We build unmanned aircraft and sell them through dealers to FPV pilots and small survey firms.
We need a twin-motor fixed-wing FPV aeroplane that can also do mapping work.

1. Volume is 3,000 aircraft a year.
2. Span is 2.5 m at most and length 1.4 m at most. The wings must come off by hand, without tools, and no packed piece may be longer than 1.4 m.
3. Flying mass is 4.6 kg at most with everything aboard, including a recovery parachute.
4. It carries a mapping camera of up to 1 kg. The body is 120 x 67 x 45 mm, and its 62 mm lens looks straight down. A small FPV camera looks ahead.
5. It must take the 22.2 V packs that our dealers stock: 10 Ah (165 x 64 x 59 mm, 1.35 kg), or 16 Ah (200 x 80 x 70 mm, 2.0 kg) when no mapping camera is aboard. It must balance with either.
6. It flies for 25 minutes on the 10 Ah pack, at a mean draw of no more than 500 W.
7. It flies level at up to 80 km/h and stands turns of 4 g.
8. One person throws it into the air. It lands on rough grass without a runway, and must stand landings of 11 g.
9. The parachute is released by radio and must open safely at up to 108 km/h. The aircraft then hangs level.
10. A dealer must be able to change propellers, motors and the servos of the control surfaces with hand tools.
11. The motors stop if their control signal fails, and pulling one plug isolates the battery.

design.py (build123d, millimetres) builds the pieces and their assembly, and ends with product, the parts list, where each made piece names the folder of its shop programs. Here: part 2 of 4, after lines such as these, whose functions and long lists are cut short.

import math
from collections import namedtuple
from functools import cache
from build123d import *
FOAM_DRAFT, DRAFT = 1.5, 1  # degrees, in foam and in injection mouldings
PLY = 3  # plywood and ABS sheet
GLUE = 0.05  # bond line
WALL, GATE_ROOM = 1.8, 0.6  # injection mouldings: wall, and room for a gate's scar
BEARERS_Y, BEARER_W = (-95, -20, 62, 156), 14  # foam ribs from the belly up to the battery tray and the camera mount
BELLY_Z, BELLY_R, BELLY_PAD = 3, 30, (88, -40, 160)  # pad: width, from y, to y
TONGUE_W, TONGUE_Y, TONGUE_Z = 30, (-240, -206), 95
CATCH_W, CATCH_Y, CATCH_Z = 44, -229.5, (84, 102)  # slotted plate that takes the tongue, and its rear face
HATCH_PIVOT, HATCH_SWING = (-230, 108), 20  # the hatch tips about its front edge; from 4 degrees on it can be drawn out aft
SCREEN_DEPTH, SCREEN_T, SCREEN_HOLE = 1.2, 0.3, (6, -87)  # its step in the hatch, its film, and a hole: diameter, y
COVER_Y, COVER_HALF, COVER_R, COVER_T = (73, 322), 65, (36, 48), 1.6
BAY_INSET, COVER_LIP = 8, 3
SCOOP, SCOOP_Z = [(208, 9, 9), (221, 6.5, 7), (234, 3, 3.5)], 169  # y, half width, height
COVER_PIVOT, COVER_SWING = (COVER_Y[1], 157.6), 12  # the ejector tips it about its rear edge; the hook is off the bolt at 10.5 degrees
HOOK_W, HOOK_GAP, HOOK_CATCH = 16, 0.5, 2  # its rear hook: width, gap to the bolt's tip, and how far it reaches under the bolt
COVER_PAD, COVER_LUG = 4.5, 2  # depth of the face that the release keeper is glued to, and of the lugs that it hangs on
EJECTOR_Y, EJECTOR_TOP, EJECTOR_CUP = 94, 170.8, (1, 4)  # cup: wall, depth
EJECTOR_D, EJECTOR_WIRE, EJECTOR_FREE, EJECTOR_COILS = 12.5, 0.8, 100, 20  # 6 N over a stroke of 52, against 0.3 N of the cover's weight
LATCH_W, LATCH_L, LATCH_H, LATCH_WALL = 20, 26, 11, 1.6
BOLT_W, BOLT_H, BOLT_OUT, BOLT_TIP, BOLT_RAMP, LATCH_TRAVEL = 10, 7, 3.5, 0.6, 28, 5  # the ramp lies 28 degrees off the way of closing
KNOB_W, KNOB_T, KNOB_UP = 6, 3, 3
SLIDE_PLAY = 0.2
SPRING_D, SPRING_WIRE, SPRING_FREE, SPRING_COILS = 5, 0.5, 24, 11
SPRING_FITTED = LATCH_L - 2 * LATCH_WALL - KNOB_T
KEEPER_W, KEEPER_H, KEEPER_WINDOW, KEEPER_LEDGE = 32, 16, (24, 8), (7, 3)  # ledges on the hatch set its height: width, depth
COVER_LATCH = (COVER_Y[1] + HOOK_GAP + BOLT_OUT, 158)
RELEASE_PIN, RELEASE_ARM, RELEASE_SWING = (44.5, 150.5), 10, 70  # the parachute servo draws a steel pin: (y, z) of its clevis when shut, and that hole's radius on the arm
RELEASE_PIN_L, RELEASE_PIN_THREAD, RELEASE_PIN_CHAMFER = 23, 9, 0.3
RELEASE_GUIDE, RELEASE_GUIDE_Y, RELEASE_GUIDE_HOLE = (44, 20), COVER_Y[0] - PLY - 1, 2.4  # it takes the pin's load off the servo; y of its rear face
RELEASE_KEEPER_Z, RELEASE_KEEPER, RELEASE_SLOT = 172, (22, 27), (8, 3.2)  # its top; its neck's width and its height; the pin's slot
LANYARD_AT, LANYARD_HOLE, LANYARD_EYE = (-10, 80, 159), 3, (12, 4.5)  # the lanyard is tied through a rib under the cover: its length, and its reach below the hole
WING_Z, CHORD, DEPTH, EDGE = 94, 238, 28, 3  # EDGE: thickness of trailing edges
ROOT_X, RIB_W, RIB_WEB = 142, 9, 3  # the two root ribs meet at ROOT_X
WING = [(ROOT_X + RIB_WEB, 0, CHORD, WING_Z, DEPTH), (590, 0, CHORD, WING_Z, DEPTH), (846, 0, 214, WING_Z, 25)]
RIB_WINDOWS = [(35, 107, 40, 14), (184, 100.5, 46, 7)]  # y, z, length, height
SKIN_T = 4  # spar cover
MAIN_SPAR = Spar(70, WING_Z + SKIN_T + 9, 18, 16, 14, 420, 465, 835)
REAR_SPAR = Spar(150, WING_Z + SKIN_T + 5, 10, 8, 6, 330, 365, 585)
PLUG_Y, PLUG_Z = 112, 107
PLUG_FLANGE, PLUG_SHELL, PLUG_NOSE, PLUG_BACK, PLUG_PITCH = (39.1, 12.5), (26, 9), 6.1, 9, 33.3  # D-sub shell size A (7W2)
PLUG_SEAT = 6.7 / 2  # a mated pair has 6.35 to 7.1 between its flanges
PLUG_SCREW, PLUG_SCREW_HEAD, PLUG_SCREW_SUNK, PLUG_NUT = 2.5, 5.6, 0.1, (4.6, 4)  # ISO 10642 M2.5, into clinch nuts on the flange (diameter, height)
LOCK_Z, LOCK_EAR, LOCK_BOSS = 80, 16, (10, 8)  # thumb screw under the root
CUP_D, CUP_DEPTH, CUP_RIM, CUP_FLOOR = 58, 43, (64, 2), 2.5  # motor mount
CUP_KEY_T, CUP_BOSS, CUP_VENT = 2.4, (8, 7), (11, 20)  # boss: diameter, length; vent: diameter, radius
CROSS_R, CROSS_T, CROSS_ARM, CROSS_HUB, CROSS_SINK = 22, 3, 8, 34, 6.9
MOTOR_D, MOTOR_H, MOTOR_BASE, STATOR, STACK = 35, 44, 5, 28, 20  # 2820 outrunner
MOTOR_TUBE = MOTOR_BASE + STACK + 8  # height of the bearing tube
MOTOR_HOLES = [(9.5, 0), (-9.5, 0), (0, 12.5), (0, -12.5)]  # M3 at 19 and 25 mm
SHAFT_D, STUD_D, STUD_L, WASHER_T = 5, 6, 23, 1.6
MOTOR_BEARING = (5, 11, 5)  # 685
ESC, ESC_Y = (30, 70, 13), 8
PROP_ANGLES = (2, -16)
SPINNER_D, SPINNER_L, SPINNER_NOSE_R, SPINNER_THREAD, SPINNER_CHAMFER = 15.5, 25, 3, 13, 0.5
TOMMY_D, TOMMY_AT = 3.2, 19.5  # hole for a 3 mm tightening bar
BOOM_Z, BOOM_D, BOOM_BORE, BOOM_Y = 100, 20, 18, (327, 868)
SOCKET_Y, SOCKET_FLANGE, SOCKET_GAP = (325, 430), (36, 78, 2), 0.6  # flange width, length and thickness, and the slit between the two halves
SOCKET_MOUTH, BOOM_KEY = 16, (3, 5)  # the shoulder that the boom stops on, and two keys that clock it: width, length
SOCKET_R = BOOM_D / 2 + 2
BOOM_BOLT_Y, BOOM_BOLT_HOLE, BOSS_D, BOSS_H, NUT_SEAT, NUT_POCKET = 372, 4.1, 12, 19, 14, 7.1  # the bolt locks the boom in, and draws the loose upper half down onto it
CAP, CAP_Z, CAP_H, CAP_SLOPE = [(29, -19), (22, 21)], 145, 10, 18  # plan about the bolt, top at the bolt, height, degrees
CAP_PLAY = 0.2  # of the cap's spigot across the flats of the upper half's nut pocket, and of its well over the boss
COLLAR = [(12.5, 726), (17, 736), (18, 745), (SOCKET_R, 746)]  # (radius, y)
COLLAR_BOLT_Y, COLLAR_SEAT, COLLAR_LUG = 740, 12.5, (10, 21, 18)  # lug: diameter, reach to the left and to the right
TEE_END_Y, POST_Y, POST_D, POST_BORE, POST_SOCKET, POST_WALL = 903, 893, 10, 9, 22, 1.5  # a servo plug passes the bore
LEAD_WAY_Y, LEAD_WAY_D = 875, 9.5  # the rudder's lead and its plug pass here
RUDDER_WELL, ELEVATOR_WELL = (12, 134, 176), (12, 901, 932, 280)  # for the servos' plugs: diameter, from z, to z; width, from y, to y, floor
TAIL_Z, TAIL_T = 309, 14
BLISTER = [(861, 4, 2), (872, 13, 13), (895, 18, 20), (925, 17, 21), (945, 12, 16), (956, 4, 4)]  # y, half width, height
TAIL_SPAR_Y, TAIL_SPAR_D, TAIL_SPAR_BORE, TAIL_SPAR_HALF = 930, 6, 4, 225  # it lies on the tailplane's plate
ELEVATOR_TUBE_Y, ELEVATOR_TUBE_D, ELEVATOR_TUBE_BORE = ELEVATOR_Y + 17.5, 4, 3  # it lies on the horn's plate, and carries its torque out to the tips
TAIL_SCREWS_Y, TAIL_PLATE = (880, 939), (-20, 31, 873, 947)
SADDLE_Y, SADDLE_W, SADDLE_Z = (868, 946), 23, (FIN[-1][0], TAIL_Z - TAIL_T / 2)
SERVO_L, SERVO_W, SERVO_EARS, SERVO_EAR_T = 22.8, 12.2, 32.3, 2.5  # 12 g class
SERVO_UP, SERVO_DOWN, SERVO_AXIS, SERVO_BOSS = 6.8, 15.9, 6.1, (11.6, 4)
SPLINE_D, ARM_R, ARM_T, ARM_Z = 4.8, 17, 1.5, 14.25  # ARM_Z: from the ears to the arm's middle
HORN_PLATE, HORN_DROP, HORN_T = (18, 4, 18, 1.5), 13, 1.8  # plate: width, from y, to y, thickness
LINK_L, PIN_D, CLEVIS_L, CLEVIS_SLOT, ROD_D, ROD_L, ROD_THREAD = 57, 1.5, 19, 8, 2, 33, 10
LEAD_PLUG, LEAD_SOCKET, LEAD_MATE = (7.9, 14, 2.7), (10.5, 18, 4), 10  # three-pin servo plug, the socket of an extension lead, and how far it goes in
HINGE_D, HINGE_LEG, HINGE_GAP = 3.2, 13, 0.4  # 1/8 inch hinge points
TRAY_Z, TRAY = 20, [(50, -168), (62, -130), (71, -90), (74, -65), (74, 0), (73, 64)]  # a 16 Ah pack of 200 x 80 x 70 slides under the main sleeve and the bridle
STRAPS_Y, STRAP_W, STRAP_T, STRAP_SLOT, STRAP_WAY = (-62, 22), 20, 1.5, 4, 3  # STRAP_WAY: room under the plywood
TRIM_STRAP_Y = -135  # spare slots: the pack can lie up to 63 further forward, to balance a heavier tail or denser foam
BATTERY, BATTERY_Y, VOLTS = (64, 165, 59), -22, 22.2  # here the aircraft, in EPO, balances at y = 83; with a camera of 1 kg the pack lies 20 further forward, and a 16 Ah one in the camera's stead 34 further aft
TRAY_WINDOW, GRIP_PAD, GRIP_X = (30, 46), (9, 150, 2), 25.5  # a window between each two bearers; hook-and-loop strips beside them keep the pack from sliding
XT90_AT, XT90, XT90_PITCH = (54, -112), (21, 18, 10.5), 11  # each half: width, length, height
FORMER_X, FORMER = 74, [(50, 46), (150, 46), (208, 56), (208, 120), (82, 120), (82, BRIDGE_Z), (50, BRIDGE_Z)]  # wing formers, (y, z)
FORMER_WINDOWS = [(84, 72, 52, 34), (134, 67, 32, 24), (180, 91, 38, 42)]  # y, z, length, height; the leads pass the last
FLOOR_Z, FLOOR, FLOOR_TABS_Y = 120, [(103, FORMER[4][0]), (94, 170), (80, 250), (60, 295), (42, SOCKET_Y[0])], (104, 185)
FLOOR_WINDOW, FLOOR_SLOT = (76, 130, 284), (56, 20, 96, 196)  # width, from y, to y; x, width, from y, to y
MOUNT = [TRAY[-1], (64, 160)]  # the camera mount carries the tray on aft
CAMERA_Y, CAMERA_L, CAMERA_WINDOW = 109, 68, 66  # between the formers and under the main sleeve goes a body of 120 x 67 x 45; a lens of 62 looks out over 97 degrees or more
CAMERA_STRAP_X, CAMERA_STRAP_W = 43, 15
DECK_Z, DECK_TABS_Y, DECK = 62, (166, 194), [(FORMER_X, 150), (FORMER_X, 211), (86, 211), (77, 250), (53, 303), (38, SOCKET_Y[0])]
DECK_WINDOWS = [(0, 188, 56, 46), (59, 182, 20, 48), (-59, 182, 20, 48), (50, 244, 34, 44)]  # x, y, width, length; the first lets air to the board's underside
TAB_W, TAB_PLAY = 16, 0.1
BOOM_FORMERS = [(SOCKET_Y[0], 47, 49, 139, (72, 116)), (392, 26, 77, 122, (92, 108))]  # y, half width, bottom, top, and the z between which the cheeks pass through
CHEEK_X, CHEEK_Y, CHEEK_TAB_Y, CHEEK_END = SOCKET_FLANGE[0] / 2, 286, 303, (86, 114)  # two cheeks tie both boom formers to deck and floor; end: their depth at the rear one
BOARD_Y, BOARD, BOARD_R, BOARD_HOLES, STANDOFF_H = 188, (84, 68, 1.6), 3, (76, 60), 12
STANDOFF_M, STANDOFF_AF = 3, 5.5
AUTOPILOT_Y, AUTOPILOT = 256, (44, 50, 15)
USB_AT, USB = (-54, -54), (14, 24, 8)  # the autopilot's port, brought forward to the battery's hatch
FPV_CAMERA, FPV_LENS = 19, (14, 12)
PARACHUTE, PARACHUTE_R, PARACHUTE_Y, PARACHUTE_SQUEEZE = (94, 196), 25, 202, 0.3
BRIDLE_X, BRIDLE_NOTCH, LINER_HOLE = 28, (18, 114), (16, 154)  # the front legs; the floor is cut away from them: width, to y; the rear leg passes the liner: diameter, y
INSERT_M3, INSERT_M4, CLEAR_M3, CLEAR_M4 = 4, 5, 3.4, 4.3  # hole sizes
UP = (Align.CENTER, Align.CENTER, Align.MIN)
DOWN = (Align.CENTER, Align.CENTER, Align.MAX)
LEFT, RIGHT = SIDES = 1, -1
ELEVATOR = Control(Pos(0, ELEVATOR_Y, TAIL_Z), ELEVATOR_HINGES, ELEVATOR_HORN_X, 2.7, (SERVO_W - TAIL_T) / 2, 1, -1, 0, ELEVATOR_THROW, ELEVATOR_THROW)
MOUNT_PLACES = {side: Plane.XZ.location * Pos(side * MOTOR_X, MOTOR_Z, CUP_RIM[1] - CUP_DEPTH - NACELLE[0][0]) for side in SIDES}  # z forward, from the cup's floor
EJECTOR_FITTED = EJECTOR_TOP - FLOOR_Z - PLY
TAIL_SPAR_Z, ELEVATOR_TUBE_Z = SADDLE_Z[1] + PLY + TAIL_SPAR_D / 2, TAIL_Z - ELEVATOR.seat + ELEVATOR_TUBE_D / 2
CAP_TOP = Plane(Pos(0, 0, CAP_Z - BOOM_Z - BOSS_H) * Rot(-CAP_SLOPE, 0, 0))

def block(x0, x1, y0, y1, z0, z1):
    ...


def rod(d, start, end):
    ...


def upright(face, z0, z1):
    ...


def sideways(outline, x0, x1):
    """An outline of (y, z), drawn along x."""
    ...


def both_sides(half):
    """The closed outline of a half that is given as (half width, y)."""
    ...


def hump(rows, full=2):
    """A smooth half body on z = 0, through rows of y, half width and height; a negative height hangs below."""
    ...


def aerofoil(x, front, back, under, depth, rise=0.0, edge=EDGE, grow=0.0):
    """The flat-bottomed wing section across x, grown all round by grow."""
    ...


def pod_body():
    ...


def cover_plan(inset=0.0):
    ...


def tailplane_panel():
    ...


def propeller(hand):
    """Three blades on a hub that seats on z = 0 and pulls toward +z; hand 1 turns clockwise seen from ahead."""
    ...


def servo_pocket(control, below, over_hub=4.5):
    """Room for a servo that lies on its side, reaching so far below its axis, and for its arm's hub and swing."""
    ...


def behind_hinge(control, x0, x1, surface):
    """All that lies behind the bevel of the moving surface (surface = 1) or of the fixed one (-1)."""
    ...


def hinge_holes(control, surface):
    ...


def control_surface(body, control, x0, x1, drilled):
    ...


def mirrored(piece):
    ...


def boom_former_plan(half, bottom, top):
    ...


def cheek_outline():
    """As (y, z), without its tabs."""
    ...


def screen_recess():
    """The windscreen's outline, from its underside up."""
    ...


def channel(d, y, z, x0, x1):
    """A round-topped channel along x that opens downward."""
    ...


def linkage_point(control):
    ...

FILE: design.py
def tailplane_pockets():
    """All that opens to the tailplane's underside."""
    return [block(*TAIL_PLATE, TAIL_Z - 20, SADDLE_Z[1] + PLY), channel(TAIL_SPAR_D, TAIL_SPAR_Y, TAIL_SPAR_Z, -TAIL_SPAR_HALF - 0.5, TAIL_SPAR_HALF + 0.5), *servo_pocket(ELEVATOR, 20)]


def make_tailplane(drilled=True):
    with BuildPart() as tailplane:
        add(tailplane_panel())
        add(Pos(0, 0, TAIL_Z) * hump(BLISTER))
        add(behind_hinge(ELEVATOR, -300, 300, -1), mode=Mode.SUBTRACT)
        for pocket in tailplane_pockets():
            add(pocket, mode=Mode.SUBTRACT)
        with Locations(*((0, y, TAIL_Z) for y in TAIL_SCREWS_Y)):
            Cylinder(3.8, 60, mode=Mode.SUBTRACT)  # ways to the two screws
        if drilled:
            add(hinge_holes(ELEVATOR, -1), mode=Mode.SUBTRACT)
    return tailplane.part


def elevator_channel():
    return channel(ELEVATOR_TUBE_D, ELEVATOR_TUBE_Y, ELEVATOR_TUBE_Z, -TAIL_SPAR_HALF - 0.5, TAIL_SPAR_HALF + 0.5)


def make_elevator(drilled=True):
    with BuildPart() as elevator:
        add(control_surface(tailplane_panel(), ELEVATOR, -300, 300, drilled))
        add(elevator_channel(), mode=Mode.SUBTRACT)
    return elevator.part


def make_bay_liner():
    """It lies loose under the parachute, and keeps it out of the floor's window."""
    with BuildPart() as liner:
        with BuildSketch():
            RectangleRounded(*PARACHUTE, PARACHUTE_R)
            with Locations((0, LINER_HOLE[1] - PARACHUTE_Y)):
                Circle(LINER_HOLE[0] / 2, mode=Mode.SUBTRACT)
        extrude(amount=SKIN_T)
    return liner.part


def make_belly_pad():
    width, front, back = BELLY_PAD
    with BuildPart() as pad:
        with BuildSketch():
            with Locations((0, (front + back) / 2)):
                RectangleRounded(width, back - front, BELLY_R)
            with Locations((0, CAMERA_Y)):
                Circle(CAMERA_WINDOW / 2, mode=Mode.SUBTRACT)
        extrude(amount=BELLY_Z)
    return pad.part


# ---------------------------------------------------------------- plastic mouldings


def make_windscreen():
    """A black film that is stuck into a step of the hatch."""
    with BuildPart() as screen:
        add(screen_recess())
        add(Pos(0, 0, SCREEN_T - SCREEN_DEPTH) * pod_body(), mode=Mode.INTERSECT)
    return screen.part


def scoop_room():
    (y, half, high), *rest = [(y, half - COVER_T, high - COVER_T + 1) for y, half, high in SCOOP]
    rest[-1] = (rest[-1][0] - COVER_T, *rest[-1][1:])
    return Pos(0, 0, SCOOP_Z - 1) * hump([(y - 2, half, high), *rest])


def cover_hook(room=False):
    """It hangs from the cover's rear edge, and its foot lies under the latch's bolt. room: what lies over that foot."""
    edge, top, lean = COVER_Y[1], COVER_PIVOT[1] + COVER_T / 2, math.tan(math.radians(DRAFT))
    foot = COVER_LATCH[1] - LATCH_H - SLIDE_PLAY / 2
    heel, toe, sole = edge + (top - foot) * lean, edge + HOOK_GAP + HOOK_CATCH, foot - WALL
    outline = [(edge, top), (heel, foot), (toe, foot)]
    outline += [(toe + 1, top + 1), (edge, top + 1)] if room else [(toe, sole), (heel - COVER_T + 0.2, sole), (edge - COVER_T, top)]
    with BuildPart() as hook:
        with BuildSketch(Plane.XZ.offset(-edge)), Locations((0, top + 1)):
            Trapezoid(HOOK_W, top + 1 - sole, 90 - 3 * DRAFT, rotation=180, align=(Align.CENTER, Align.MIN))
        extrude(amount=5, both=True)
        add(sideways(outline, -HOOK_W, HOOK_W), mode=Mode.INTERSECT)
    return hook.part


def cover_lugs(z0, z1):
    """The release keeper hangs between them, on its shoulders."""
    inner, outer = RELEASE_KEEPER[0] / 2 + 2 * TAB_PLAY, KEEPER_W / 2
    return [block(x0, x1, COVER_Y[0] - PLY, COVER_Y[0], z0, z1) for x0, x1 in ((-outer, -inner), (inner, outer))]


def make_parachute_cover(drilled=True):
    pad, (wall, deep) = RELEASE_KEEPER_Z - COVER_PAD, EJECTOR_CUP
    eye_top, (long, below) = EJECTOR_TOP + COVER_T / 2, LANYARD_EYE
    with BuildPart() as lip:
        add(upright(cover_plan(BAY_INSET + 0.4), FLOOR_Z, 195))
        add(upright(cover_plan(BAY_INSET + 0.4 + COVER_T), FLOOR_Z, 195), mode=Mode.SUBTRACT)
        add(Pos(0, 0, COVER_T / 2) * pod_body(), mode=Mode.INTERSECT)
        add(Pos(0, 0, -COVER_LIP) * pod_body(), mode=Mode.SUBTRACT)
    with BuildPart() as cover:
        add(upright(cover_plan(), FLOOR_Z, 195))
        add(Pos(0, 0, COVER_T) * pod_body(), mode=Mode.INTERSECT)
        add(Pos(0, 0, SCOOP_Z) * hump(SCOOP))
        add(pod_body(), mode=Mode.SUBTRACT)
        add(lip.part)
        add(block(-KEEPER_W / 2, KEEPER_W / 2, COVER_Y[0], COVER_Y[0] + COVER_T, pad, RELEASE_KEEPER_Z + 0.1))
        add(cover_lugs(pad, pad + COVER_LUG))
        add(cover_hook())
        with BuildSketch(Plane.XY.offset(EJECTOR_TOP + 1)), Locations((0, EJECTOR_Y)):
            Circle(EJECTOR_D / 2 + wall + 0.2)
        extrude(amount=-deep - 1, taper=DRAFT)
        with BuildSketch(Plane.XY.offset(EJECTOR_TOP)), Locations((0, EJECTOR_Y)):
            Circle(EJECTOR_D / 2 + GLUE)  # the ejector's end coil is glued in, and leaves with the cover
        extrude(amount=-deep, taper=-DRAFT, mode=Mode.SUBTRACT)
        add(scoop_room(), mode=Mode.SUBTRACT)
        with BuildSketch(Plane.XY.offset(eye_top)), Locations(LANYARD_AT[:2]):
            Rectangle(COVER_T, long)  # the lanyard's eye
        extrude(amount=LANYARD_AT[2] - below - eye_top, taper=DRAFT / 2)
        if drilled:
            with Locations(LANYARD_AT):
                Cylinder(LANYARD_HOLE / 2, 2 * COVER_T, rotation=(0, 90, 0), mode=Mode.SUBTRACT)
    return cover.part


def plug_sinks():
    """In the root rib's mating face, for the heads of the D-sub's screws."""
    head = PLUG_SCREW_HEAD / 2 + PLUG_SCREW_SUNK
    return [Solid.make_cone(head, PLUG_SCREW / 2 + 0.2, head - PLUG_SCREW / 2 - 0.2, Plane((0, PLUG_Y + end * PLUG_PITCH / 2, PLUG_Z), z_dir=(1, 0, 0))) for end in SIDES]


def make_left_hand_root_rib():
    """A cap over the foam's end, open toward +x: on the left wing and on the pod's right side."""
    section, lean = WING[0][1:], math.tan(math.radians(DRAFT))
    with BuildPart() as rib:
        add(Solid.make_loft([aerofoil(x, *section, grow=WALL + (RIB_W - x) * lean) for x in (0, RIB_W)], ruled=True))
        with BuildSketch(Plane.YZ), Locations((PLUG_Y, LOCK_Z)):  # ear for the wing's thumb screw
            Circle(LOCK_EAR / 2)
            Rectangle(LOCK_EAR, WING_Z - LOCK_Z, align=(Align.CENTER, Align.MIN))
        extrude(amount=RIB_WEB)
        with BuildSketch(Plane.YZ), Locations((PLUG_Y, LOCK_Z)):
            Circle(LOCK_BOSS[0] / 2)
        extrude(amount=LOCK_BOSS[1], taper=DRAFT)
        add(Solid.make_loft([aerofoil(x, *section, grow=GLUE + (x - RIB_WEB) * lean) for x in (RIB_WEB, RIB_W + 1)], ruled=True), mode=Mode.SUBTRACT)
        with BuildSketch(Plane.YZ), Locations((PLUG_Y, PLUG_Z)):
            RectangleRounded(*PLUG_FLANGE, 1)  # seat of the D-sub's flange
        extrude(amount=PLUG_SEAT)
        with BuildSketch(Plane.YZ):
            for spar in (MAIN_SPAR, REAR_SPAR):
                with Locations((spar.y, spar.z)):
                    Circle(spar.sleeve / 2 + GLUE)
            with Locations((PLUG_Y, PLUG_Z)):
                RectangleRounded(PLUG_SHELL[0] + 0.4, PLUG_SHELL[1] + 0.4, 2.5)  # D-sub size A
                with GridLocations(PLUG_PITCH, 0, 2, 1):
                    Circle(PLUG_SCREW / 2 + 0.2)
            with Locations((PLUG_Y, LOCK_Z)):
                Circle(INSERT_M4 / 2)
            for y, z, *size in RIB_WINDOWS:
                with Locations((y, z)):
                    SlotOverall(*size)
        extrude(amount=RIB_W, mode=Mode.SUBTRACT)
        add(plug_sinks(), mode=Mode.SUBTRACT)
    return rib.part


def make_right_hand_root_rib():
    return mirrored(make_left_hand_root_rib())


def cup_room():
    taper = math.tan(math.radians(DRAFT))
    with BuildPart() as room:
        Cone(CUP_D / 2 - WALL - (CUP_DEPTH - CUP_RIM[1]) * taper, CUP_D / 2 - WALL + CUP_RIM[1] * taper, CUP_DEPTH, align=UP)
        fillet(room.edges().group_by(Axis.Z)[0], 0.4)
    return room.part


def make_motor_mount():
    front = CUP_DEPTH - CUP_RIM[1]
    with BuildPart() as mount:
        with BuildSketch(Plane.XY.offset(front)):
            Circle(CUP_D / 2)
            Rectangle(CUP_RIM[0] - 0.4, CUP_KEY_T)  # keys against the motor's torque
        extrude(amount=-front - CUP_FLOOR, taper=DRAFT)
        with Locations((0, 0, front)):
            Cylinder(CUP_RIM[0] / 2, CUP_RIM[1], align=UP)
        fillet(mount.edges().group_by(Axis.Z)[-1], 1)
        with BuildSketch(), PolarLocations(CROSS_R, 4, 45):
            Circle(CUP_BOSS[0] / 2)
        extrude(amount=-CUP_BOSS[1], taper=DRAFT)
        add(cup_room(), mode=Mode.SUBTRACT)
        with BuildSketch():
            Circle(CUP_VENT[0] / 2)  # the shaft's end
            with PolarLocations(CUP_VENT[1], 4):
                SlotOverall(16, CUP_VENT[0] - 2, rotation=90)  # cooling air and the phase leads
            with PolarLocations(CROSS_R, 4, 45):
                Circle(INSERT_M3 / 2)
        extrude(amount=-CUP_BOSS[1], mode=Mode.SUBTRACT)
    return mount.part


def latch_room():
    with BuildPart() as room:
        with BuildSketch(Plane.XY.offset(-LATCH_H)), Locations((0, LATCH_L / 2)):
            RectangleRounded(LATCH_W - 2 * LATCH_WALL, LATCH_L - 2 * LATCH_WALL, 0.4)
        extrude(amount=LATCH_H - LATCH_WALL, taper=DRAFT / 2)
        with BuildSketch(Plane.XZ.offset(1)), Locations((0, -LATCH_H)):  # way out for the bolt
            Trapezoid(BOLT_W + 5 * SLIDE_PLAY, BOLT_H + 2 * SLIDE_PLAY, 90 - 3 * DRAFT, align=(Align.CENTER, Align.MIN))
        extrude(amount=-LATCH_WALL - 2)
    return room.part


def make_latch_case():
    """Origin: the middle of the top front edge; the bolt stands out toward -y."""
    back = LATCH_L - LATCH_WALL
    with BuildPart() as case:
        with BuildSketch(Plane.XY.offset(-LATCH_H)), Locations((0, LATCH_L / 2)):
            RectangleRounded(LATCH_W, LATCH_L, 2)
        extrude(amount=LATCH_H, taper=DRAFT / 2)
        add(latch_room(), mode=Mode.SUBTRACT)
        for x, length, depth in ((-SPRING_D / 2 - 1.1, 7, LATCH_H - 2.5), (SPRING_D / 2 + 1.1, 7, LATCH_H - 2.5), (0, 13, LATCH_H - LATCH_WALL - SPRING_D - 0.6)):  # ribs that guide the spring
            with BuildSketch(Plane.XY.offset(-LATCH_WALL)), Locations((x, back + 0.5)):
                Rectangle(1.2, length, align=(Align.CENTER, Align.MAX))
            extrude(amount=-depth, taper=DRAFT / 2)
        with Locations((0, LATCH_WALL, 0)):
            Box(KNOB_W + 2 * SLIDE_PLAY, KNOB_T + LATCH_TRAVEL - 0.05, LATCH_WALL, align=(Align.CENTER, Align.MIN, Align.MAX), mode=Mode.SUBTRACT)
    return case.part


def make_latch_slider():
    """In the case's coordinates, shot."""
    floor, front = Plane.XY.offset(-LATCH_H + SLIDE_PLAY / 2), (Align.CENTER, Align.MIN)
    tip, rise = floor.origin.Z + BOLT_TIP, BOLT_H - BOLT_TIP
    with BuildPart() as slider:
        with BuildSketch(floor), Locations((0, LATCH_WALL)):
            Rectangle(LATCH_W - 2 * LATCH_WALL - 4 * SLIDE_PLAY, KNOB_T, align=front)
            with GridLocations(SPRING_D + 3, 0, 2, 1):
                Rectangle(2, 10, align=front)  # cheeks beside the spring
        extrude(amount=LATCH_H - LATCH_WALL - 2 * SLIDE_PLAY, taper=DRAFT / 2)
        with BuildSketch(floor), Locations((0, LATCH_WALL)):
            Rectangle(KNOB_W, KNOB_T, align=front)
        extrude(amount=LATCH_H + KNOB_UP, taper=DRAFT / 2)
        with BuildSketch(floor), Locations((0, -BOLT_OUT)):
            Rectangle(BOLT_W, BOLT_OUT + LATCH_WALL + 1, align=front)
        extrude(amount=BOLT_H, taper=DRAFT)
        add(sideways([(-BOLT_OUT, tip), (rise * math.tan(math.radians(BOLT_RAMP)) - BOLT_OUT, tip + rise), (-BOLT_OUT, tip + rise)], -BOLT_W, BOLT_W), mode=Mode.SUBTRACT)  # the keeper pushes it back on closing
        with BuildSketch(floor.offset(WALL)), Locations((0, LATCH_WALL - 0.2)):
            Rectangle(BOLT_W - 2 * WALL, 2 * BOLT_OUT, align=(Align.CENTER, Align.MAX))  # cored, so that two ribs carry the ramp
        extrude(amount=BOLT_H - WALL, taper=-DRAFT, mode=Mode.SUBTRACT)
    return slider.part


def socket_room():
    """The boom's bore with its shoulder and one key. Origin: on the boom's axis at the bolt."""
    shoulder, (wide, long) = BOOM_Y[0] - BOOM_BOLT_Y, BOOM_KEY
    with BuildPart() as room:
        add(rod(BOOM_D, (0, shoulder, 0), (0, 100, 0)))
        add(block(-wide / 2, wide / 2, shoulder, shoulder + long - 0.5, BOOM_BORE / 2 - 0.5, BOOM_D), mode=Mode.SUBTRACT)
        add(rod(SOCKET_MOUTH, (0, -100, 0), (0, shoulder, 0)))
    return room.part


def make_boom_socket_half():
    """The upper half, which lies loose in the formers; the lower one is the same, turned over and glued. Origin: on the boom's axis at the bolt."""
    front, back = (y - BOOM_BOLT_Y for y in SOCKET_Y)
    with BuildPart() as half:
        add(rod(2 * SOCKET_R, (0, front, 0), (0, back, 0)))
        with Locations((0, front, SOCKET_GAP / 2)):
            Box(*SOCKET_FLANGE, align=(Align.CENTER, Align.MIN, Align.MIN))
        with BuildSketch():
            Circle(BOSS_D / 2 + 0.2)
        extrude(amount=BOSS_H, taper=DRAFT)
        with BuildSketch(), Locations((0, (front + back) / 2)):
            Rectangle(2 * SOCKET_FLANGE[0], back - front)
        extrude(amount=BOSS_H, taper=DRAFT, mode=Mode.INTERSECT)
        split(bisect_by=Plane.XY.offset(SOCKET_GAP / 2))
        add(socket_room(), mode=Mode.SUBTRACT)
        with BuildSketch(Plane.XY.offset(BOOM_D / 2 - 1)):
            Circle(BOOM_BOLT_HOLE / 2)
        extrude(amount=BOSS_H, taper=-DRAFT, mode=Mode.SUBTRACT)
        with BuildSketch(Plane.XY.offset(NUT_SEAT)):
            RegularPolygon(NUT_POCKET / 2, 6, major_radius=False)  # M4 nut, or the cap's spigot
        extrude(amount=BOSS_H - NUT_SEAT, taper=-DRAFT, mode=Mode.SUBTRACT)
    return half.part


def cap_shell(inset):
    with BuildPart() as shell:
        with BuildSketch() as plan:
            Polygon(*both_sides(CAP), align=None)
            fillet(plan.vertices().group_by(Axis.Y)[-1], 16)
            fillet(plan.vertices().group_by(Axis.Y)[0], 6)
            if inset:
                offset(amount=-inset)
        extrude(amount=40, taper=DRAFT)
        split(bisect_by=CAP_TOP.offset(-inset), keep=Keep.BOTTOM)
        fillet(shell.faces().filter_by(CAP_TOP)[0].edges(), 1.5 * WALL - inset)
    return shell.part


def cap_well():
    return Solid.make_cone(3.9, 4.6, 40, Plane.XY.offset(2))


def make_boom_cap():
    """The boom's bolt seats in its well, on a spigot that stands in the socket's empty nut pocket. Origin: on the bolt's axis, at the top of the socket's boss."""
    with BuildPart() as cap:
        add(cap_shell(0))
        add(cap_shell(WALL), mode=Mode.SUBTRACT)
        split(bisect_by=CAP_TOP.offset(-CAP_H))
        add(Solid.make_cone(5.6, 6.3, 40, Plane.XY.offset(CAP_PLAY)).split(CAP_TOP.offset(-WALL / 2), Keep.BOTTOM))
        with BuildSketch(Plane.XY.offset(NUT_SEAT - BOSS_H)):
            RegularPolygon((NUT_POCKET - CAP_PLAY) / 2, 6, major_radius=False)
        extrude(amount=BOSS_H - NUT_SEAT + CAP_PLAY, taper=-DRAFT)
        add(cap_well(), mode=Mode.SUBTRACT)
        Cylinder(CLEAR_M4 / 2, BOSS_H, mode=Mode.SUBTRACT)
    return cap.part


def collar_room():
    """The inside of the tail collar, about the boom's axis."""
    bore, nose, top = BOOM_D / 2 + GLUE, COLLAR[0][1], SOCKET_R + POST_SOCKET
    relief = [(SOCKET_R - 0.3, nose + 4), (COLLAR[1][0] - WALL, COLLAR[1][1] + 0.5), (COLLAR[2][0] - WALL - 0.2, COLLAR[2][1] - WALL), (bore, COLLAR[3][1] - WALL)]
    with BuildPart() as room:
        with BuildSketch(Plane.ZY):
            Polygon((0, nose - 30), (bore, nose - 30), (bore, nose + 3.5), *relief, (bore, BOOM_Y[1]), (BOOM_BORE / 2, BOOM_Y[1]), (BOOM_BORE / 2, TEE_END_Y - 3), (0, TEE_END_Y - 2), align=None)
        revolve(axis=Axis.Y)
        with BuildSketch(Plane.YZ), Locations((COLLAR_BOLT_Y, 0)):
            Circle(COLLAR_LUG[0] / 2 - 1)
        extrude(amount=COLLAR[2][0], both=True, mode=Mode.SUBTRACT)  # the lugs reach in to the boom
        add(rod(2 * bore, (0, nose, 0), (0, COLLAR[3][1], 0)))
        add(rod(POST_BORE, (0, POST_Y, 0), (0, POST_Y, SOCKET_R)))
        add(rod(POST_D + 2 * GLUE, (0, POST_Y, SOCKET_R), (0, POST_Y, top + 30)))
        add(rod(LEAD_WAY_D, (0, LEAD_WAY_Y, 0), (0, LEAD_WAY_Y, top + 30)))
    return room.part


def collar_half(side):
    """The collar that shows ahead of the fin runs on inside it, and ends in the socket of the fin's post."""
    lug, reach = COLLAR_LUG[0], COLLAR_LUG[1 if side == LEFT else 2]
    seat = Plane((side * COLLAR_SEAT, COLLAR_BOLT_Y, 0), z_dir=(side, 0, 0))
    with BuildPart() as half:
        with BuildSketch(Plane.ZY):
            Polygon((0, COLLAR[0][1] - 0.5), *COLLAR, (SOCKET_R, TEE_END_Y - 1), (0, TEE_END_Y), align=None)
        revolve(axis=Axis.Y)
        with Locations((0, POST_Y, 0)):
            Cylinder(POST_D / 2 + POST_WALL, SOCKET_R + POST_SOCKET, align=UP)
        with BuildSketch(seat.offset(-COLLAR_SEAT)):
            Circle(lug / 2 + 0.4)
        extrude(amount=reach, taper=DRAFT)
        split(bisect_by=Plane.YZ, keep=Keep.TOP if side == LEFT else Keep.BOTTOM)
        add(collar_room(), mode=Mode.SUBTRACT)
        with BuildSketch(seat):
            Circle(3) if side == LEFT else RegularPolygon(2.8, 6, major_radius=False)  # M3 head or nut
        extrude(amount=10, taper=-DRAFT, mode=Mode.SUBTRACT)
        with Locations(seat):
            Cylinder(CLEAR_M3 / 2, 2 * COLLAR_SEAT, mode=Mode.SUBTRACT)
    return half.part


def make_left_collar_half():
    return collar_half(LEFT)


def make_right_collar_half():
    return collar_half(RIGHT)


def saddle_shell(inset):
    front, back = (y - POST_Y for y in SADDLE_Y)
    height = SADDLE_Z[1] - SADDLE_Z[0]
    with BuildPart() as shell:
        with BuildSketch(Plane.XY.offset(-height)):
            with Locations((0, front + 10)):
                Circle(10 - inset)
            with Locations((0, 12)):
                Circle(SADDLE_W / 2 - inset)
            with Locations((0, back - 8)):
                Circle(8 - inset)
            make_hull()
        extrude(amount=height - inset, taper=DRAFT)
    return shell.part


def make_tail_saddle():
    """Origin: on its top face, over the fin's post."""
    width, front, back, _ = ELEVATOR_WELL
    with BuildPart() as saddle:
        add(saddle_shell(0))
        add(saddle_shell(WALL), mode=Mode.SUBTRACT)
        with BuildSketch():
            Circle(POST_D / 2 + POST_WALL + 0.2)
        extrude(amount=-POST_SOCKET, taper=DRAFT / 2)
        with BuildSketch(), Locations(*((0, y - POST_Y) for y in TAIL_SCREWS_Y)):
            Circle(INSERT_M3)
        extrude(amount=SADDLE_Z[0] - SADDLE_Z[1], taper=DRAFT)
        with BuildSketch(Plane.XY.offset(-WALL)):
            Circle(POST_D / 2 + GLUE)
        extrude(amount=-POST_SOCKET, taper=-DRAFT / 2, mode=Mode.SUBTRACT)
        with BuildSketch():
            SlotCenterPoint((0, POST_D / 2), (0, POST_D), POST_BORE)  # the elevator's lead comes up the post
            with Locations((0, front - POST_Y)):
                RectangleRounded(width, back - front, 2, align=(Align.CENTER, Align.MIN))  # its plug is lifted out here
        extrude(amount=-WALL, mode=Mode.SUBTRACT)
        with Locations(*((0, y - POST_Y) for y in TAIL_SCREWS_Y)):
            Cylinder(INSERT_M3 / 2, 2 * POST_SOCKET, mode=Mode.SUBTRACT)
    return saddle.part


def horn_relief():
    """It lets the blade clear the fixed surface."""
    _, front, _, plate = HORN_PLATE
    with BuildPart() as relief:
        with BuildSketch(Plane.YZ):
            Polygon((-5, 0), (front, 0), (front, -plate), (-5, -HORN_DROP + 1), align=None)
        extrude(amount=HORN_T, both=True)
    return relief.part


def make_control_horn(drilled=True):
    """Origin: in the plane of its glued face, under the hinge line."""
    width, front, back, plate = HORN_PLATE
    root, tip = Plane.XY.offset(-plate), Plane.XY.offset(-HORN_DROP - 2.5)
    with BuildPart() as horn:
        with BuildSketch(), Locations((0, (front + back) / 2)):
            RectangleRounded(width, back - front, 2)
        extrude(amount=-plate)
        for plane, y0, y1, thick in ((root, -2.9, back - 2, HORN_T), (tip, -2.5, 2.5, HORN_T - 0.3)):
            with BuildSketch(plane), Locations((0, (y0 + y1) / 2)):
                Rectangle(thick, y1 - y0)
        loft(ruled=True)
        add(horn_relief(), mode=Mode.SUBTRACT)
        if drilled:
            add(rod(PIN_D + 0.1, (-2, 0, -HORN_DROP), (2, 0, -HORN_DROP)), mode=Mode.SUBTRACT)
    return horn.part


# ---------------------------------------------------------------- cut from sheet


def make_keeper():
    """Origin: the middle of its top edge."""
    with BuildPart() as keeper:
        with BuildSketch():
            RectangleRounded(KEEPER_W, KEEPER_H, 1, align=(Align.CENTER, Align.MAX))
            with Locations((0, -LATCH_H)):
                RectangleRounded(*KEEPER_WINDOW, 0.5, align=(Align.CENTER, Align.MIN), mode=Mode.SUBTRACT)
        extrude(amount=PLY)
    return keeper.part


def make_release_keeper():
    """It hangs on the parachute cover's lugs, and the release pin holds it down. Origin: the middle of its top edge."""
    neck, height = RELEASE_KEEPER
    with BuildPart() as keeper:
        with BuildSketch():
            RectangleRounded(KEEPER_W, COVER_PAD - COVER_LUG, 0.5, align=(Align.CENTER, Align.MAX))
            RectangleRounded(neck, height, 2, align=(Align.CENTER, Align.MAX))
            with Locations((0, RELEASE_PIN[1] - ROD_D / 2 - TAB_PLAY - RELEASE_KEEPER_Z)):
                SlotOverall(*RELEASE_SLOT, align=(Align.CENTER, Align.MIN), mode=Mode.SUBTRACT)
        extrude(amount=PLY)
    return keeper.part


def make_release_guide():
    with BuildPart() as guide:
        with BuildSketch():
            RectangleRounded(*RELEASE_GUIDE, 2)
            Circle(RELEASE_GUIDE_HOLE / 2, mode=Mode.SUBTRACT)
        extrude(amount=PLY)
    return guide.part


def make_latch_base():
    with BuildPart() as base:
        with BuildSketch(), Locations((0, LATCH_L / 2)):
            RectangleRounded(LATCH_W, LATCH_L, 2)
        extrude(amount=PLY)
    return base.part


def make_hatch_tongue():
    with BuildPart() as tongue:
        with BuildSketch(), Locations((0, sum(TONGUE_Y) / 2)):
            RectangleRounded(TONGUE_W, TONGUE_Y[1] - TONGUE_Y[0], 5)
        extrude(amount=PLY)
    return tongue.part

def make_tongue_catch():
    """y is the aircraft's z. The shut hatch's tongue lies under the slot's top; the room below lets it tip by HATCH_SWING."""
    swing, (pivot_y, pivot_z) = math.radians(HATCH_SWING), HATCH_PIVOT
    top, bottom = TONGUE_Z + PLY + 2 * TAB_PLAY, pivot_z - (pivot_z - TONGUE_Z) / math.cos(swing) - (pivot_y - CATCH_Y + PLY) * math.tan(swing)
    with BuildPart() as catch:
        with BuildSketch():
            with Locations((0, sum(CATCH_Z) / 2)):
                RectangleRounded(CATCH_W, CATCH_Z[1] - CATCH_Z[0], 2)
            with Locations((0, (top + bottom) / 2)):
                Rectangle(TONGUE_W + 4 * TAB_PLAY, top - bottom, mode=Mode.SUBTRACT)
        extrude(amount=PLY)
    return catch.part


def make_battery_tray():
    with BuildPart() as tray:
        with BuildSketch():
            Polygon(*both_sides(TRAY), align=None)
            with Locations(*((0, y) for y in (TRIM_STRAP_Y, *STRAPS_Y))), GridLocations(BATTERY[0] + STRAP_T, 0, 2, 1):
                Rectangle(STRAP_SLOT, STRAP_W + 1, mode=Mode.SUBTRACT)
            with Locations(*((0, (a + b) / 2) for a, b in zip(BEARERS_Y[:2], BEARERS_Y[1:]))):
                SlotOverall(*TRAY_WINDOW[::-1], rotation=90, mode=Mode.SUBTRACT)
        extrude(amount=PLY)
    return tray.part


def make_wing_former():
    """x is the aircraft's y, and y its z."""
    slot = (TAB_W + 2 * TAB_PLAY, PLY + 2 * TAB_PLAY)
    with BuildPart() as former:
        with BuildSketch():
            Polygon(*FORMER, align=None)
            with Locations(*((y, FLOOR_Z + PLY / 2) for y in FLOOR_TABS_Y)):
                Rectangle(TAB_W, PLY)
            with Locations(*((y, DECK_Z + PLY / 2) for y in DECK_TABS_Y)):
                Rectangle(*slot, mode=Mode.SUBTRACT)
            for spar in (MAIN_SPAR, REAR_SPAR):
                with Locations((spar.y, spar.z)):
                    Circle(spar.sleeve / 2 + TAB_PLAY, mode=Mode.SUBTRACT)
            for y, z, *size in FORMER_WINDOWS:
                with Locations((y, z)):
                    RectangleRounded(*size, 8, mode=Mode.SUBTRACT)
        extrude(amount=PLY)
    return former.part


def make_camera_mount():
    """The camera slides onto it from the battery's hatch, and lies face down with its lens in the window."""
    with BuildPart() as mount:
        with BuildSketch():
            Polygon(*both_sides(MOUNT), align=None)
            with Locations((0, CAMERA_Y)):
                Circle(CAMERA_WINDOW / 2, mode=Mode.SUBTRACT)
                with GridLocations(2 * CAMERA_STRAP_X, CAMERA_L + STRAP_T, 2, 2):
                    Rectangle(CAMERA_STRAP_W + 1, STRAP_SLOT, mode=Mode.SUBTRACT)
        extrude(amount=PLY)
    return mount.part


def cheek_slots():
    """In deck and floor."""
    with BuildSketch() as slots, Locations((0, CHEEK_TAB_Y)), GridLocations(2 * CHEEK_X + PLY, 0, 2, 1):
        Rectangle(PLY + 2 * TAB_PLAY, TAB_W + 2 * TAB_PLAY)
    return slots.sketch


def make_avionics_deck():
    with BuildPart() as deck:
        with BuildSketch():
            Polygon(*both_sides(DECK), align=None)
            with Locations(*((0, y) for y in DECK_TABS_Y)):
                Rectangle(2 * (FORMER_X + PLY), TAB_W)
            for x, y, *size in DECK_WINDOWS:
                with Locations((x, y)):
                    RectangleRounded(*size, 8, mode=Mode.SUBTRACT)
            with Locations((0, BOARD_Y)), GridLocations(*BOARD_HOLES, 2, 2):
                Circle(CLEAR_M3 / 2, mode=Mode.SUBTRACT)
            add(cheek_slots(), mode=Mode.SUBTRACT)
        extrude(amount=PLY)
    return deck.part


def make_parachute_floor():
    (width, front, back), (slot_x, slot_w, *slot_y) = FLOOR_WINDOW, FLOOR_SLOT
    with BuildPart() as floor:
        with BuildSketch():
            Polygon(*both_sides(FLOOR), align=None)
            with Locations(*((0, y) for y in FLOOR_TABS_Y)), GridLocations(2 * FORMER_X + PLY, 0, 2, 1):
                Rectangle(PLY + 2 * TAB_PLAY, TAB_W + 2 * TAB_PLAY, mode=Mode.SUBTRACT)
            add(cheek_slots(), mode=Mode.SUBTRACT)
            with Locations((0, (front + back) / 2)):
                RectangleRounded(width, back - front, 20, mode=Mode.SUBTRACT)  # a hand reaches the avionics through it
            with Locations((0, BOARD_Y)), GridLocations(*BOARD_HOLES, 2, 2):
                Circle(4, mode=Mode.SUBTRACT)  # and a driver the board's screws
            with Locations((0, FLOOR[0][1])), GridLocations(2 * BRIDLE_X, 0, 2, 1):
                SlotOverall(2 * (BRIDLE_NOTCH[1] - FLOOR[0][1]), BRIDLE_NOTCH[0], rotation=90, mode=Mode.SUBTRACT)  # the bridle streams aft clear of the wood
            with Locations((0, EJECTOR_Y)):
                Circle(POST_D / 2 + GLUE, mode=Mode.SUBTRACT)
            with Locations((0, sum(slot_y) / 2)), GridLocations(2 * slot_x, 0, 2, 1):
                SlotOverall(slot_y[1] - slot_y[0], slot_w, rotation=90, mode=Mode.SUBTRACT)
        extrude(amount=PLY)
    return floor.part


def make_boom_cheek():
    """x is the aircraft's y, and y its z."""
    rear, *_, (low, high) = BOOM_FORMERS[1]
    with BuildPart() as cheek:
        with BuildSketch():
            Polygon(*cheek_outline(), align=None)
            with Locations(*((CHEEK_TAB_Y, z + PLY / 2) for z in (DECK_Z, FLOOR_Z))):
                Rectangle(TAB_W, PLY)
            with Locations((rear + PLY / 2, (low + high) / 2)):
                Rectangle(PLY, high - low)
        extrude(amount=PLY)
    return cheek.part


def boom_former(half, bottom, top, cheeks):
    """Origin: on the boom's axis."""
    with BuildPart() as former:
        with BuildSketch():
            add(boom_former_plan(half, bottom, top))
            Circle(SOCKET_R + TAB_PLAY, mode=Mode.SUBTRACT)
            Rectangle(SOCKET_FLANGE[0], SOCKET_GAP + 2 * (SOCKET_FLANGE[2] + TAB_PLAY), mode=Mode.SUBTRACT)  # keys the socket's flanges
            with Locations((0, sum(cheeks) / 2 - BOOM_Z)), GridLocations(2 * CHEEK_X + PLY, 0, 2, 1):
                Rectangle(PLY + 2 * TAB_PLAY, cheeks[1] - cheeks[0] + 2 * TAB_PLAY, mode=Mode.SUBTRACT)
        extrude(amount=PLY)
    return former.part


def make_front_boom_former():
    return boom_former(*BOOM_FORMERS[0][1:])


def make_rear_boom_former():
    return boom_former(*BOOM_FORMERS[1][1:])


def make_tailplane_plate():
    x0, x1, y0, y1 = TAIL_PLATE
    axis = linkage_point(ELEVATOR)
    with BuildPart() as plate:
        with BuildSketch():
            with Locations(((x0 + x1) / 2, (y0 + y1) / 2)):
                RectangleRounded(x1 - x0, y1 - y0, 3)
            with Locations((axis.X - 13.5, axis.Y + 4.5)):
                RectangleRounded(35, 37, 1, mode=Mode.SUBTRACT)  # the elevator servo and its arm
            with Locations(*((0, y) for y in TAIL_SCREWS_Y)):
                Circle(CLEAR_M3 / 2, mode=Mode.SUBTRACT)
        extrude(amount=PLY)
    return plate.part


# ---------------------------------------------------------------- metal pieces and the board


def make_pushrod():
    """Wire with an M2 thread at each end, along y about its middle."""
    with BuildPart() as wire:
        Cylinder(ROD_D / 2, ROD_L, rotation=(90, 0, 0))
    return wire.part


def make_release_pin():
    """Wire along y from its M2 end."""
    with BuildPart() as pin:
        add(rod(ROD_D, (0, 0, 0), (0, RELEASE_PIN_L, 0)))
        chamfer(pin.edges().filter_by(GeomType.CIRCLE), RELEASE_PIN_CHAMFER)
    return pin.part


def make_ejector_spring():
    with BuildPart() as spring:
        Cylinder(EJECTOR_D / 2, EJECTOR_FITTED, align=UP)
        Cylinder(EJECTOR_D / 2 - EJECTOR_WIRE, EJECTOR_FITTED, align=UP, mode=Mode.SUBTRACT)
    return spring.part


def make_latch_spring():
    with BuildPart() as spring:
        Cylinder(SPRING_D / 2, SPRING_FITTED, align=UP)
        Cylinder(SPRING_D / 2 - SPRING_WIRE, SPRING_FITTED, align=UP, mode=Mode.SUBTRACT)
    return spring.part


def make_power_board():
    with BuildPart() as board:
        with BuildSketch():
            RectangleRounded(*BOARD[:2], BOARD_R)
            with GridLocations(*BOARD_HOLES, 2, 2):
                Circle(1.6, mode=Mode.SUBTRACT)
        extrude(amount=BOARD[2])
    return board.part


# ---------------------------------------------------------------- bought parts


def carbon_tube(d, bore, length, holes=()):
    """Along z from 0, supplied cut and cross-drilled; a hole is (z, diameter, direction)."""
    wall = (d - bore) / 2
    with BuildPart() as tube:
        Cylinder(d / 2, length, align=UP)
        chamfer(tube.edges().filter_by(GeomType.CIRCLE), 0.4 * wall)
        Cylinder(bore / 2, length, align=UP, mode=Mode.SUBTRACT)
        chamfer(tube.edges().filter_by(GeomType.CIRCLE).group_by(SortBy.RADIUS)[0], 0.3 * wall)  # leads a joiner in, and spares a cable
        for z, hole, way in holes:
            with Locations(Plane((0, 0, z), z_dir=way)):
                Cylinder(hole / 2, 2 * d, mode=Mode.SUBTRACT)
    return tube.part


def make_boom():
    with BuildPart() as boom:
        add(carbon_tube(BOOM_D, BOOM_BORE, BOOM_Y[1] - BOOM_Y[0], [(BOOM_BOLT_Y - BOOM_Y[0], BOOM_BOLT_HOLE, (0, 1, 0)), (COLLAR_BOLT_Y - BOOM_Y[0], 3.2, (1, 0, 0))]))
        Box(BOOM_KEY[0] + 0.1, 2 * BOOM_D, BOOM_KEY[1], align=UP, mode=Mode.SUBTRACT)  # one saw cut, for the socket's keys
    return boom.part


def make_left_propeller():
    return propeller(-1)


def make_right_propeller():
    return propeller(1)


def make_motor_base():
    """Its mounting face lies on z = 0; the tube carries the stator outside and both bearings inside."""
    _, race, wide = MOTOR_BEARING
    with BuildPart() as base:
        with BuildSketch():
            Circle(MOTOR_D / 2 - 0.5)
            with PolarLocations(MOTOR_D / 2 - 5, 4, 45):
                Circle(3, mode=Mode.SUBTRACT)
            with Locations(*MOTOR_HOLES):
                Circle(1.5, mode=Mode.SUBTRACT)
        extrude(amount=MOTOR_BASE)
        Cylinder(race / 2 + 1.2, MOTOR_TUBE, align=UP)
        Cylinder(race / 2 - 1, MOTOR_TUBE, align=UP, mode=Mode.SUBTRACT)
        with Locations((0, 0, 0), (0, 0, MOTOR_TUBE - wide)):
            Cylinder(race / 2, wide, align=UP, mode=Mode.SUBTRACT)
    return base.part


def make_motor_stator():
    with BuildPart() as stator:
        with Locations((0, 0, MOTOR_BASE + 4 + STACK / 2)):
            Cylinder(STATOR / 2, STACK)
            Cylinder(STATOR / 2 - 1.5, STACK + 6)  # the coils stand out at both ends
            Cylinder(MOTOR_BEARING[1] / 2 + 1.2, MOTOR_H, mode=Mode.SUBTRACT)
            with PolarLocations(STATOR * 0.42, 12):
                Box(STATOR * 0.3, 1.1, MOTOR_H, mode=Mode.SUBTRACT)
    return stator.part


def make_motor_bell():
    """Bell with 14 magnets, shaft and M6 propeller adapter."""
    roof = MOTOR_H - 8
    with BuildPart() as bell:
        with BuildSketch(Plane.XY.offset(MOTOR_BASE + 0.5)):
            Circle(MOTOR_D / 2)
            Circle(MOTOR_D / 2 - 1.2, mode=Mode.SUBTRACT)
        extrude(amount=roof - MOTOR_BASE)
        with BuildSketch(Plane.XY.offset(MOTOR_BASE + 4)), PolarLocations(STATOR / 2 + 0.3, 14):
            Rectangle(2.2, 5, align=(Align.MIN, Align.CENTER))
        extrude(amount=STACK)
        with BuildSketch(Plane.XY.offset(roof)):
            Circle(MOTOR_D / 2)
            with PolarLocations(MOTOR_D / 2 - 4.6, 6):
                Circle(2.6, mode=Mode.SUBTRACT)
        extrude(amount=3)
        with Locations((0, 0, roof)):
            Cylinder(9, MOTOR_H - roof, align=UP)
        Cylinder(SHAFT_D / 2, roof, align=UP)
        with Locations((0, 0, MOTOR_H)):
            Cylinder(STUD_D / 2, STUD_L, align=UP)
        chamfer(bell.edges().group_by(Axis.Z)[-1], 0.6)
    return bell.part


def make_motor_cross():
    with BuildPart() as cross:
        with BuildSketch():
            Circle(CROSS_HUB / 2)
            for angle in (45, 135):
                SlotCenterToCenter(2 * CROSS_R, CROSS_ARM, rotation=angle)
            Circle(SHAFT_D / 2 + 2, mode=Mode.SUBTRACT)
            with PolarLocations(CROSS_R, 4, 45):
                Circle(CLEAR_M3 / 2, mode=Mode.SUBTRACT)
        extrude(amount=CROSS_T)
        with Locations(Rot(180, 0, 0)), Locations(*MOTOR_HOLES):
            CounterSinkHole(CLEAR_M3 / 2, CROSS_SINK / 2, counter_sink_angle=90)  # ISO 10642 M3
    return cross.part


def spinner_outline():
    r, waist = SPINNER_D / 2, 9
    with BuildSketch(Plane.XZ) as outline:
        with BuildLine():
            Polyline((0, SPINNER_L), (0, 0), (r - SPINNER_CHAMFER, 0), (r, SPINNER_CHAMFER), (r, waist))
            flank = TangentArc((r, waist), (SPINNER_NOSE_R, SPINNER_L - 1.5), tangent=(0, 1))
            TangentArc((0, SPINNER_L), flank @ 1, tangent=(1, 0))
        make_face()
    return outline.sketch


def make_spinner_nut():
    """A bullet nut that clamps the propeller; it seats on z = 0. The right motor's has a left-hand thread, so that each drive tightens its own."""
    r, outline = SPINNER_D / 2, spinner_outline()
    with BuildPart() as nut:
        revolve(outline.faces())
        Cylinder(STUD_D / 2, SPINNER_THREAD, align=UP, mode=Mode.SUBTRACT)
        Cylinder(STUD_D / 2 - 0.5, SPINNER_THREAD + 2, align=UP, mode=Mode.SUBTRACT)
        with Locations((0, 0, SPINNER_THREAD + 2)):
            Cone(STUD_D / 2 - 0.5, 0, 1.5, align=UP, mode=Mode.SUBTRACT)
        add(rod(TOMMY_D, (-r, 0, TOMMY_AT), (r, 0, TOMMY_AT)), mode=Mode.SUBTRACT)
    return nut.part


def ring(d, bore, height):
    with BuildPart() as part:
        Cylinder(d / 2, height, align=UP)
        Cylinder(bore / 2, height, align=UP, mode=Mode.SUBTRACT)
    return part.part


def make_servo_case():
    """The ears' underside lies on z = 0 and the output on the z axis; the lead leaves at +x."""
    middle, (boss, boss_h) = SERVO_AXIS - SERVO_L / 2, SERVO_BOSS
    with BuildPart() as case:
        with BuildSketch(Plane.XY.offset(-SERVO_DOWN)), Locations((middle, 0)):
            RectangleRounded(SERVO_L, SERVO_W, 0.6)
        extrude(amount=SERVO_DOWN + SERVO_UP)
        with BuildSketch(), Locations((middle, 0)):
            RectangleRounded(SERVO_EARS, SERVO_W, 1)
            with GridLocations(SERVO_EARS - 4.5, 0, 2, 1):
                Circle(1, mode=Mode.SUBTRACT)
        extrude(amount=SERVO_EAR_T)
        with BuildSketch(Plane.XY.offset(SERVO_UP)):
            Circle(boss / 2)
            with Locations((-boss / 2 - 0.8, 0)):
                Circle(2.8)  # over the last pinion
        extrude(amount=boss_h)
        with Locations((0, 0, SERVO_UP + boss_h)):
            Hole(SPLINE_D / 2 + 0.05, 5)
    return case.part


def make_servo_arm():
    """The splined output with its arm, which points along +x."""
    top = ARM_Z + ARM_T / 2
    with BuildPart() as arm:
        with Locations((0, 0, top)):
            Cylinder(SPLINE_D / 2, top - SERVO_UP - SERVO_BOSS[1] + 4.9, align=DOWN)
            Cylinder(3.6, 3.6, align=DOWN)
            Cylinder(1.8, 1, align=UP)  # its screw
        with BuildSketch(Plane.XY.offset(top)):
            Polygon((0, -3), (ARM_R, -2.2), (ARM_R, 2.2), (0, 3), align=None)
            with Locations((ARM_R, 0)):
                Circle(2.2)
            with Locations(*((ARM_R - 3.5 * k, 0) for k in range(3))):
                Circle(PIN_D / 2 + 0.05, mode=Mode.SUBTRACT)
        extrude(amount=-ARM_T)
    return arm.part


def make_clevis():
    """Its pin lies on x and its M2 barrel along +y; the cheeks spring apart to go on."""
    with BuildPart() as clevis:
        with BuildSketch(Plane.YZ), Locations((CLEVIS_SLOT / 2, 0)):
            SlotCenterToCenter(CLEVIS_SLOT, 4.4)
        extrude(amount=2.2, both=True)
        add(rod(4.2, (0, CLEVIS_SLOT, 0), (0, CLEVIS_L, 0)))
        Box(HORN_T + 0.2, 2 * CLEVIS_SLOT, 6, mode=Mode.SUBTRACT)
        add(rod(PIN_D, (-2, 0, 0), (2, 0, 0)))
        add(rod(ROD_D, (0, CLEVIS_SLOT + 2.5, 0), (0, CLEVIS_L, 0)), mode=Mode.SUBTRACT)
    return clevis.part


def hinge_point(fork):
    """One half of a pinned hinge point: the pin lies on x, the leg along +y."""
    r, slot = HINGE_D / 2, 1.2
    with BuildPart() as half:
        Cylinder(r - 0.3, HINGE_D, rotation=(0, 90, 0))
        Box(HINGE_D, 2 * r, 2 * r - 0.6, align=(Align.CENTER, Align.MIN, Align.CENTER))
        add(rod(HINGE_D - 0.3, (0, -r, 0), (0, 2 * r, 0)), mode=Mode.INTERSECT)
        Box(slot if fork else slot - 0.2, 8, 8, mode=Mode.SUBTRACT if fork else Mode.INTERSECT)
        add(rod(0.8 if fork else 0.9, (-1, 0, 0), (1, 0, 0)), mode=Mode.ADD if fork else Mode.SUBTRACT)
        add(rod(HINGE_D, (0, r + 0.6, 0), (0, HINGE_LEG, 0)))
    return half.part


def root_connector(male):
    """Half of a D-sub 7W2, with two 40 A and five signal contacts; its flange seats on x = 0 and its nose points to -x."""
    with BuildPart() as half:
        with BuildSketch(Plane.YZ):
            RectangleRounded(*PLUG_FLANGE, 1)
        extrude(amount=1)
        for d, mode in ((PLUG_NUT[0], Mode.ADD), (PLUG_SCREW, Mode.SUBTRACT)):
            with BuildSketch(Plane.YZ), GridLocations(PLUG_PITCH, 0, 2, 1):
                Circle(d / 2)
            extrude(amount=PLUG_NUT[1], mode=mode)
        with BuildSketch(Plane.YZ):
            RectangleRounded(PLUG_SHELL[0] + 2, PLUG_SHELL[1] + 2, 2.5)
        extrude(amount=PLUG_BACK)
        with BuildSketch(Plane.YZ):
            if male:
                RectangleRounded(*PLUG_SHELL, 2.5)
            RectangleRounded(PLUG_SHELL[0] - (1 if male else 1.2), PLUG_SHELL[1] - (1 if male else 1.2), 2, mode=Mode.SUBTRACT if male else Mode.ADD)
        extrude(amount=-PLUG_NOSE)
    return half.part


def make_lead_socket():
    """On its own middle plane z = 0; its mouth lies on y = 0, and its lead leaves toward -y."""
    with BuildPart() as socket:
        Box(*LEAD_SOCKET, align=(Align.CENTER, Align.MAX, Align.CENTER))
        Box(LEAD_PLUG[0], LEAD_MATE, LEAD_PLUG[2] - 0.04, align=(Align.CENTER, Align.MAX, Align.CENTER), mode=Mode.SUBTRACT)  # it grips the plug
    return socket.part


def make_lead_plug():
    """As it sits in its socket."""
    with BuildPart() as plug, Locations((0, -LEAD_MATE, 0)):
        Box(*LEAD_PLUG, align=(Align.CENTER, Align.MIN, Align.CENTER))
    return plug.part


def antenna(d, length):
    """It stands on its radio's coaxial socket."""
    with BuildPart() as aerial:
        Cylinder(d / 2, length, align=UP)
        fillet(aerial.edges().group_by(Axis.Z)[-1], d / 3)
    return aerial.part


def make_service_socket():
    with BuildPart() as socket:
        add(cased(USB, 2))
        with BuildSketch(Plane.XZ.offset(USB[1] / 2)), Locations((0, USB[2] / 2)):
            SlotOverall(8.4, 2.6)  # USB-C
        extrude(amount=-6.2, mode=Mode.SUBTRACT)
    return socket.part


def cased(size, radius):
    """A cased unit that stands on z = 0."""
    with BuildPart() as unit:
        Box(*size, align=UP)
        fillet(unit.edges().filter_by(Axis.Z), radius)
        chamfer(unit.edges().group_by(Axis.Z)[-1], min(radius / 2, 1.5))
    return unit.part


def corners(width, length):
    return [(x * width / 2, y * length / 2) for x in (-1, 1) for y in (-1, 1)]


def make_speed_controller():
    width, length, height = ESC
    with BuildPart() as esc:
        with BuildSketch(Plane.XZ), Locations((0, height / 2)):
            RectangleRounded(width, height, 3)
        extrude(amount=length / 2, both=True)
    return esc.part


def make_autopilot():
    with BuildPart() as unit:
        add(cased(AUTOPILOT, 4))
        with Locations((0, 10 - AUTOPILOT[1] / 2, AUTOPILOT[2])):
            Box(28, 9, 6, mode=Mode.SUBTRACT)  # the row of servo sockets
    return unit.part


def make_fpv_camera():
    """It looks along -y from the front of its body."""
    with BuildPart() as camera:
        Box(FPV_CAMERA, FPV_CAMERA, FPV_CAMERA, align=(Align.CENTER, Align.MIN, Align.CENTER))
        add(rod(FPV_LENS[0], (0, 0, 0), (0, -FPV_LENS[1], 0)))
        chamfer(camera.edges().group_by(Axis.Y)[0], 1.5)
    return camera.part


def make_battery():
    with BuildPart() as pack:
        Box(*BATTERY, align=UP)
        fillet(pack.edges(), 3)
    return pack.part


def strap(span, height, width):
    """A closed loop about y, round what it holds and the plywood; origin: under the plywood."""
    with BuildPart() as loop:
        with BuildSketch(Plane.XZ), Locations((0, height / 2)):
            RectangleRounded(span + 2 * STRAP_T, height + 2 * STRAP_T, 2)
            RectangleRounded(span, height, 0.5, mode=Mode.SUBTRACT)
        extrude(amount=width / 2, both=True)
    return loop.part


def make_grip_pad():
    with BuildPart() as pad:
        Box(*GRIP_PAD, align=UP)
    return pad.part


def xt90(socket):
    """Half of an XT90 pair, which meets the other on y = 0; one bevelled side keys it."""
    width, length, height = XT90
    with BuildPart() as half:
        with BuildSketch(Plane.XZ) as section:
            Rectangle(width, height, align=(Align.CENTER, Align.MIN))
            chamfer(section.vertices().group_by(Axis.X)[0], 2.5)
        extrude(amount=-length if socket else length)
        with BuildSketch(Plane.XZ), Locations((0, height / 2)), GridLocations(XT90_PITCH, 0, 2, 1):
            Circle(2.25)
        extrude(amount=-10, mode=Mode.SUBTRACT if socket else Mode.ADD)
    return half.part


def make_parachute():
    """Drawn in place, as the cover squeezes it."""
    with BuildPart() as pack:
        with BuildSketch(Plane.XY.offset(FLOOR_Z + PLY + SKIN_T)), Locations((0, PARACHUTE_Y)):
            RectangleRounded(*PARACHUTE, PARACHUTE_R)
        extrude(amount=60)
        add(Pos(0, 0, PARACHUTE_SQUEEZE) * pod_body(), mode=Mode.INTERSECT)
    return pack.part


def cap_screw(d, length):
    """ISO 4762."""
    head, key = {3: (5.5, 2.5), 4: (7, 3)}[d]
    with BuildPart() as screw:
        Cylinder(head / 2, d, align=UP)
        Cylinder(d / 2, length, align=DOWN)
        with BuildSketch(Plane.XY.offset(d)):
            RegularPolygon(key / 2, 6, major_radius=False)
        extrude(amount=-0.55 * d, mode=Mode.SUBTRACT)
    return screw.part


def sunk_screw(d, length):
    """ISO 10642."""
    head, key = 2.24 * d, {2.5: 1.5, 3: 2}[d]
    with BuildPart() as screw:
        Cone(d / 2, head / 2, (head - d) / 2, align=DOWN)
        Cylinder(d / 2, length, align=DOWN)
        with BuildSketch():
            RegularPolygon(key / 2, 6, major_radius=False)
        extrude(amount=-0.44 * d, mode=Mode.SUBTRACT)
    return screw.part


def hexagon(flats, d, height, collar=0.0):
    """A nut that stands on z = 0."""
    with BuildPart() as nut:
        with BuildSketch():
            RegularPolygon(flats / 2, 6, major_radius=False)
        extrude(amount=height)
        Cylinder(flats / 2 - 0.2, height + collar, align=UP)
        Cylinder(d / 2, height + collar, align=UP, mode=Mode.SUBTRACT)
    return nut.part


def make_standoff():
    with BuildPart() as standoff:
        Cylinder(0.59 * STANDOFF_AF, STANDOFF_H, align=UP)
        chamfer(standoff.edges().filter_by(GeomType.CIRCLE), 0.08 * STANDOFF_AF)
        with BuildSketch():
            RegularPolygon(STANDOFF_AF / 2, 6, major_radius=False, rotation=30)
        extrude(amount=STANDOFF_H, mode=Mode.INTERSECT)
        Cylinder(STANDOFF_M / 2, STANDOFF_H, align=UP, mode=Mode.SUBTRACT)
    return standoff.part


def insert(d, hole, length):
    with BuildPart() as bush:
        Cylinder(hole / 2, length, align=DOWN)
        Cylinder(d / 2, length, align=DOWN, mode=Mode.SUBTRACT)
    return bush.part


def make_thumb_screw():
    """M4 x 16 with a collar and a knurled head of 16."""
    with BuildPart() as screw:
        with Locations((0, 0, 6)):
            Cylinder(8, 3.5, align=UP)
            with PolarLocations(8, 24):
                Box(0.6, 0.6, 8, rotation=(0, 0, 45), mode=Mode.SUBTRACT)
        Cylinder(4, 6, align=UP)
        Cylinder(2, 16, align=DOWN)
    return screw.part


# ---------------------------------------------------------------- places, joints and wiring


def across(x, y, z, side=LEFT):
    """A place whose z runs out along one wing."""
    return Plane((side * x, y, z), z_dir=(side, 0, 0)).location


def aft(x, y, z):
    return Plane((x, y, z), x_dir=(1, 0, 0), z_dir=(0, 1, 0)).location


def on_motors(z, spots=((0, 0),), turn=Rot()):
    return [place * Pos(x, y, z) * turn for place in MOUNT_PLACES.values() for x, y in spots]


def on_propellers(z):
    return [place * Rot(0, 0, angle) for place, angle in zip(on_motors(CROSS_T + z), PROP_ANGLES)]
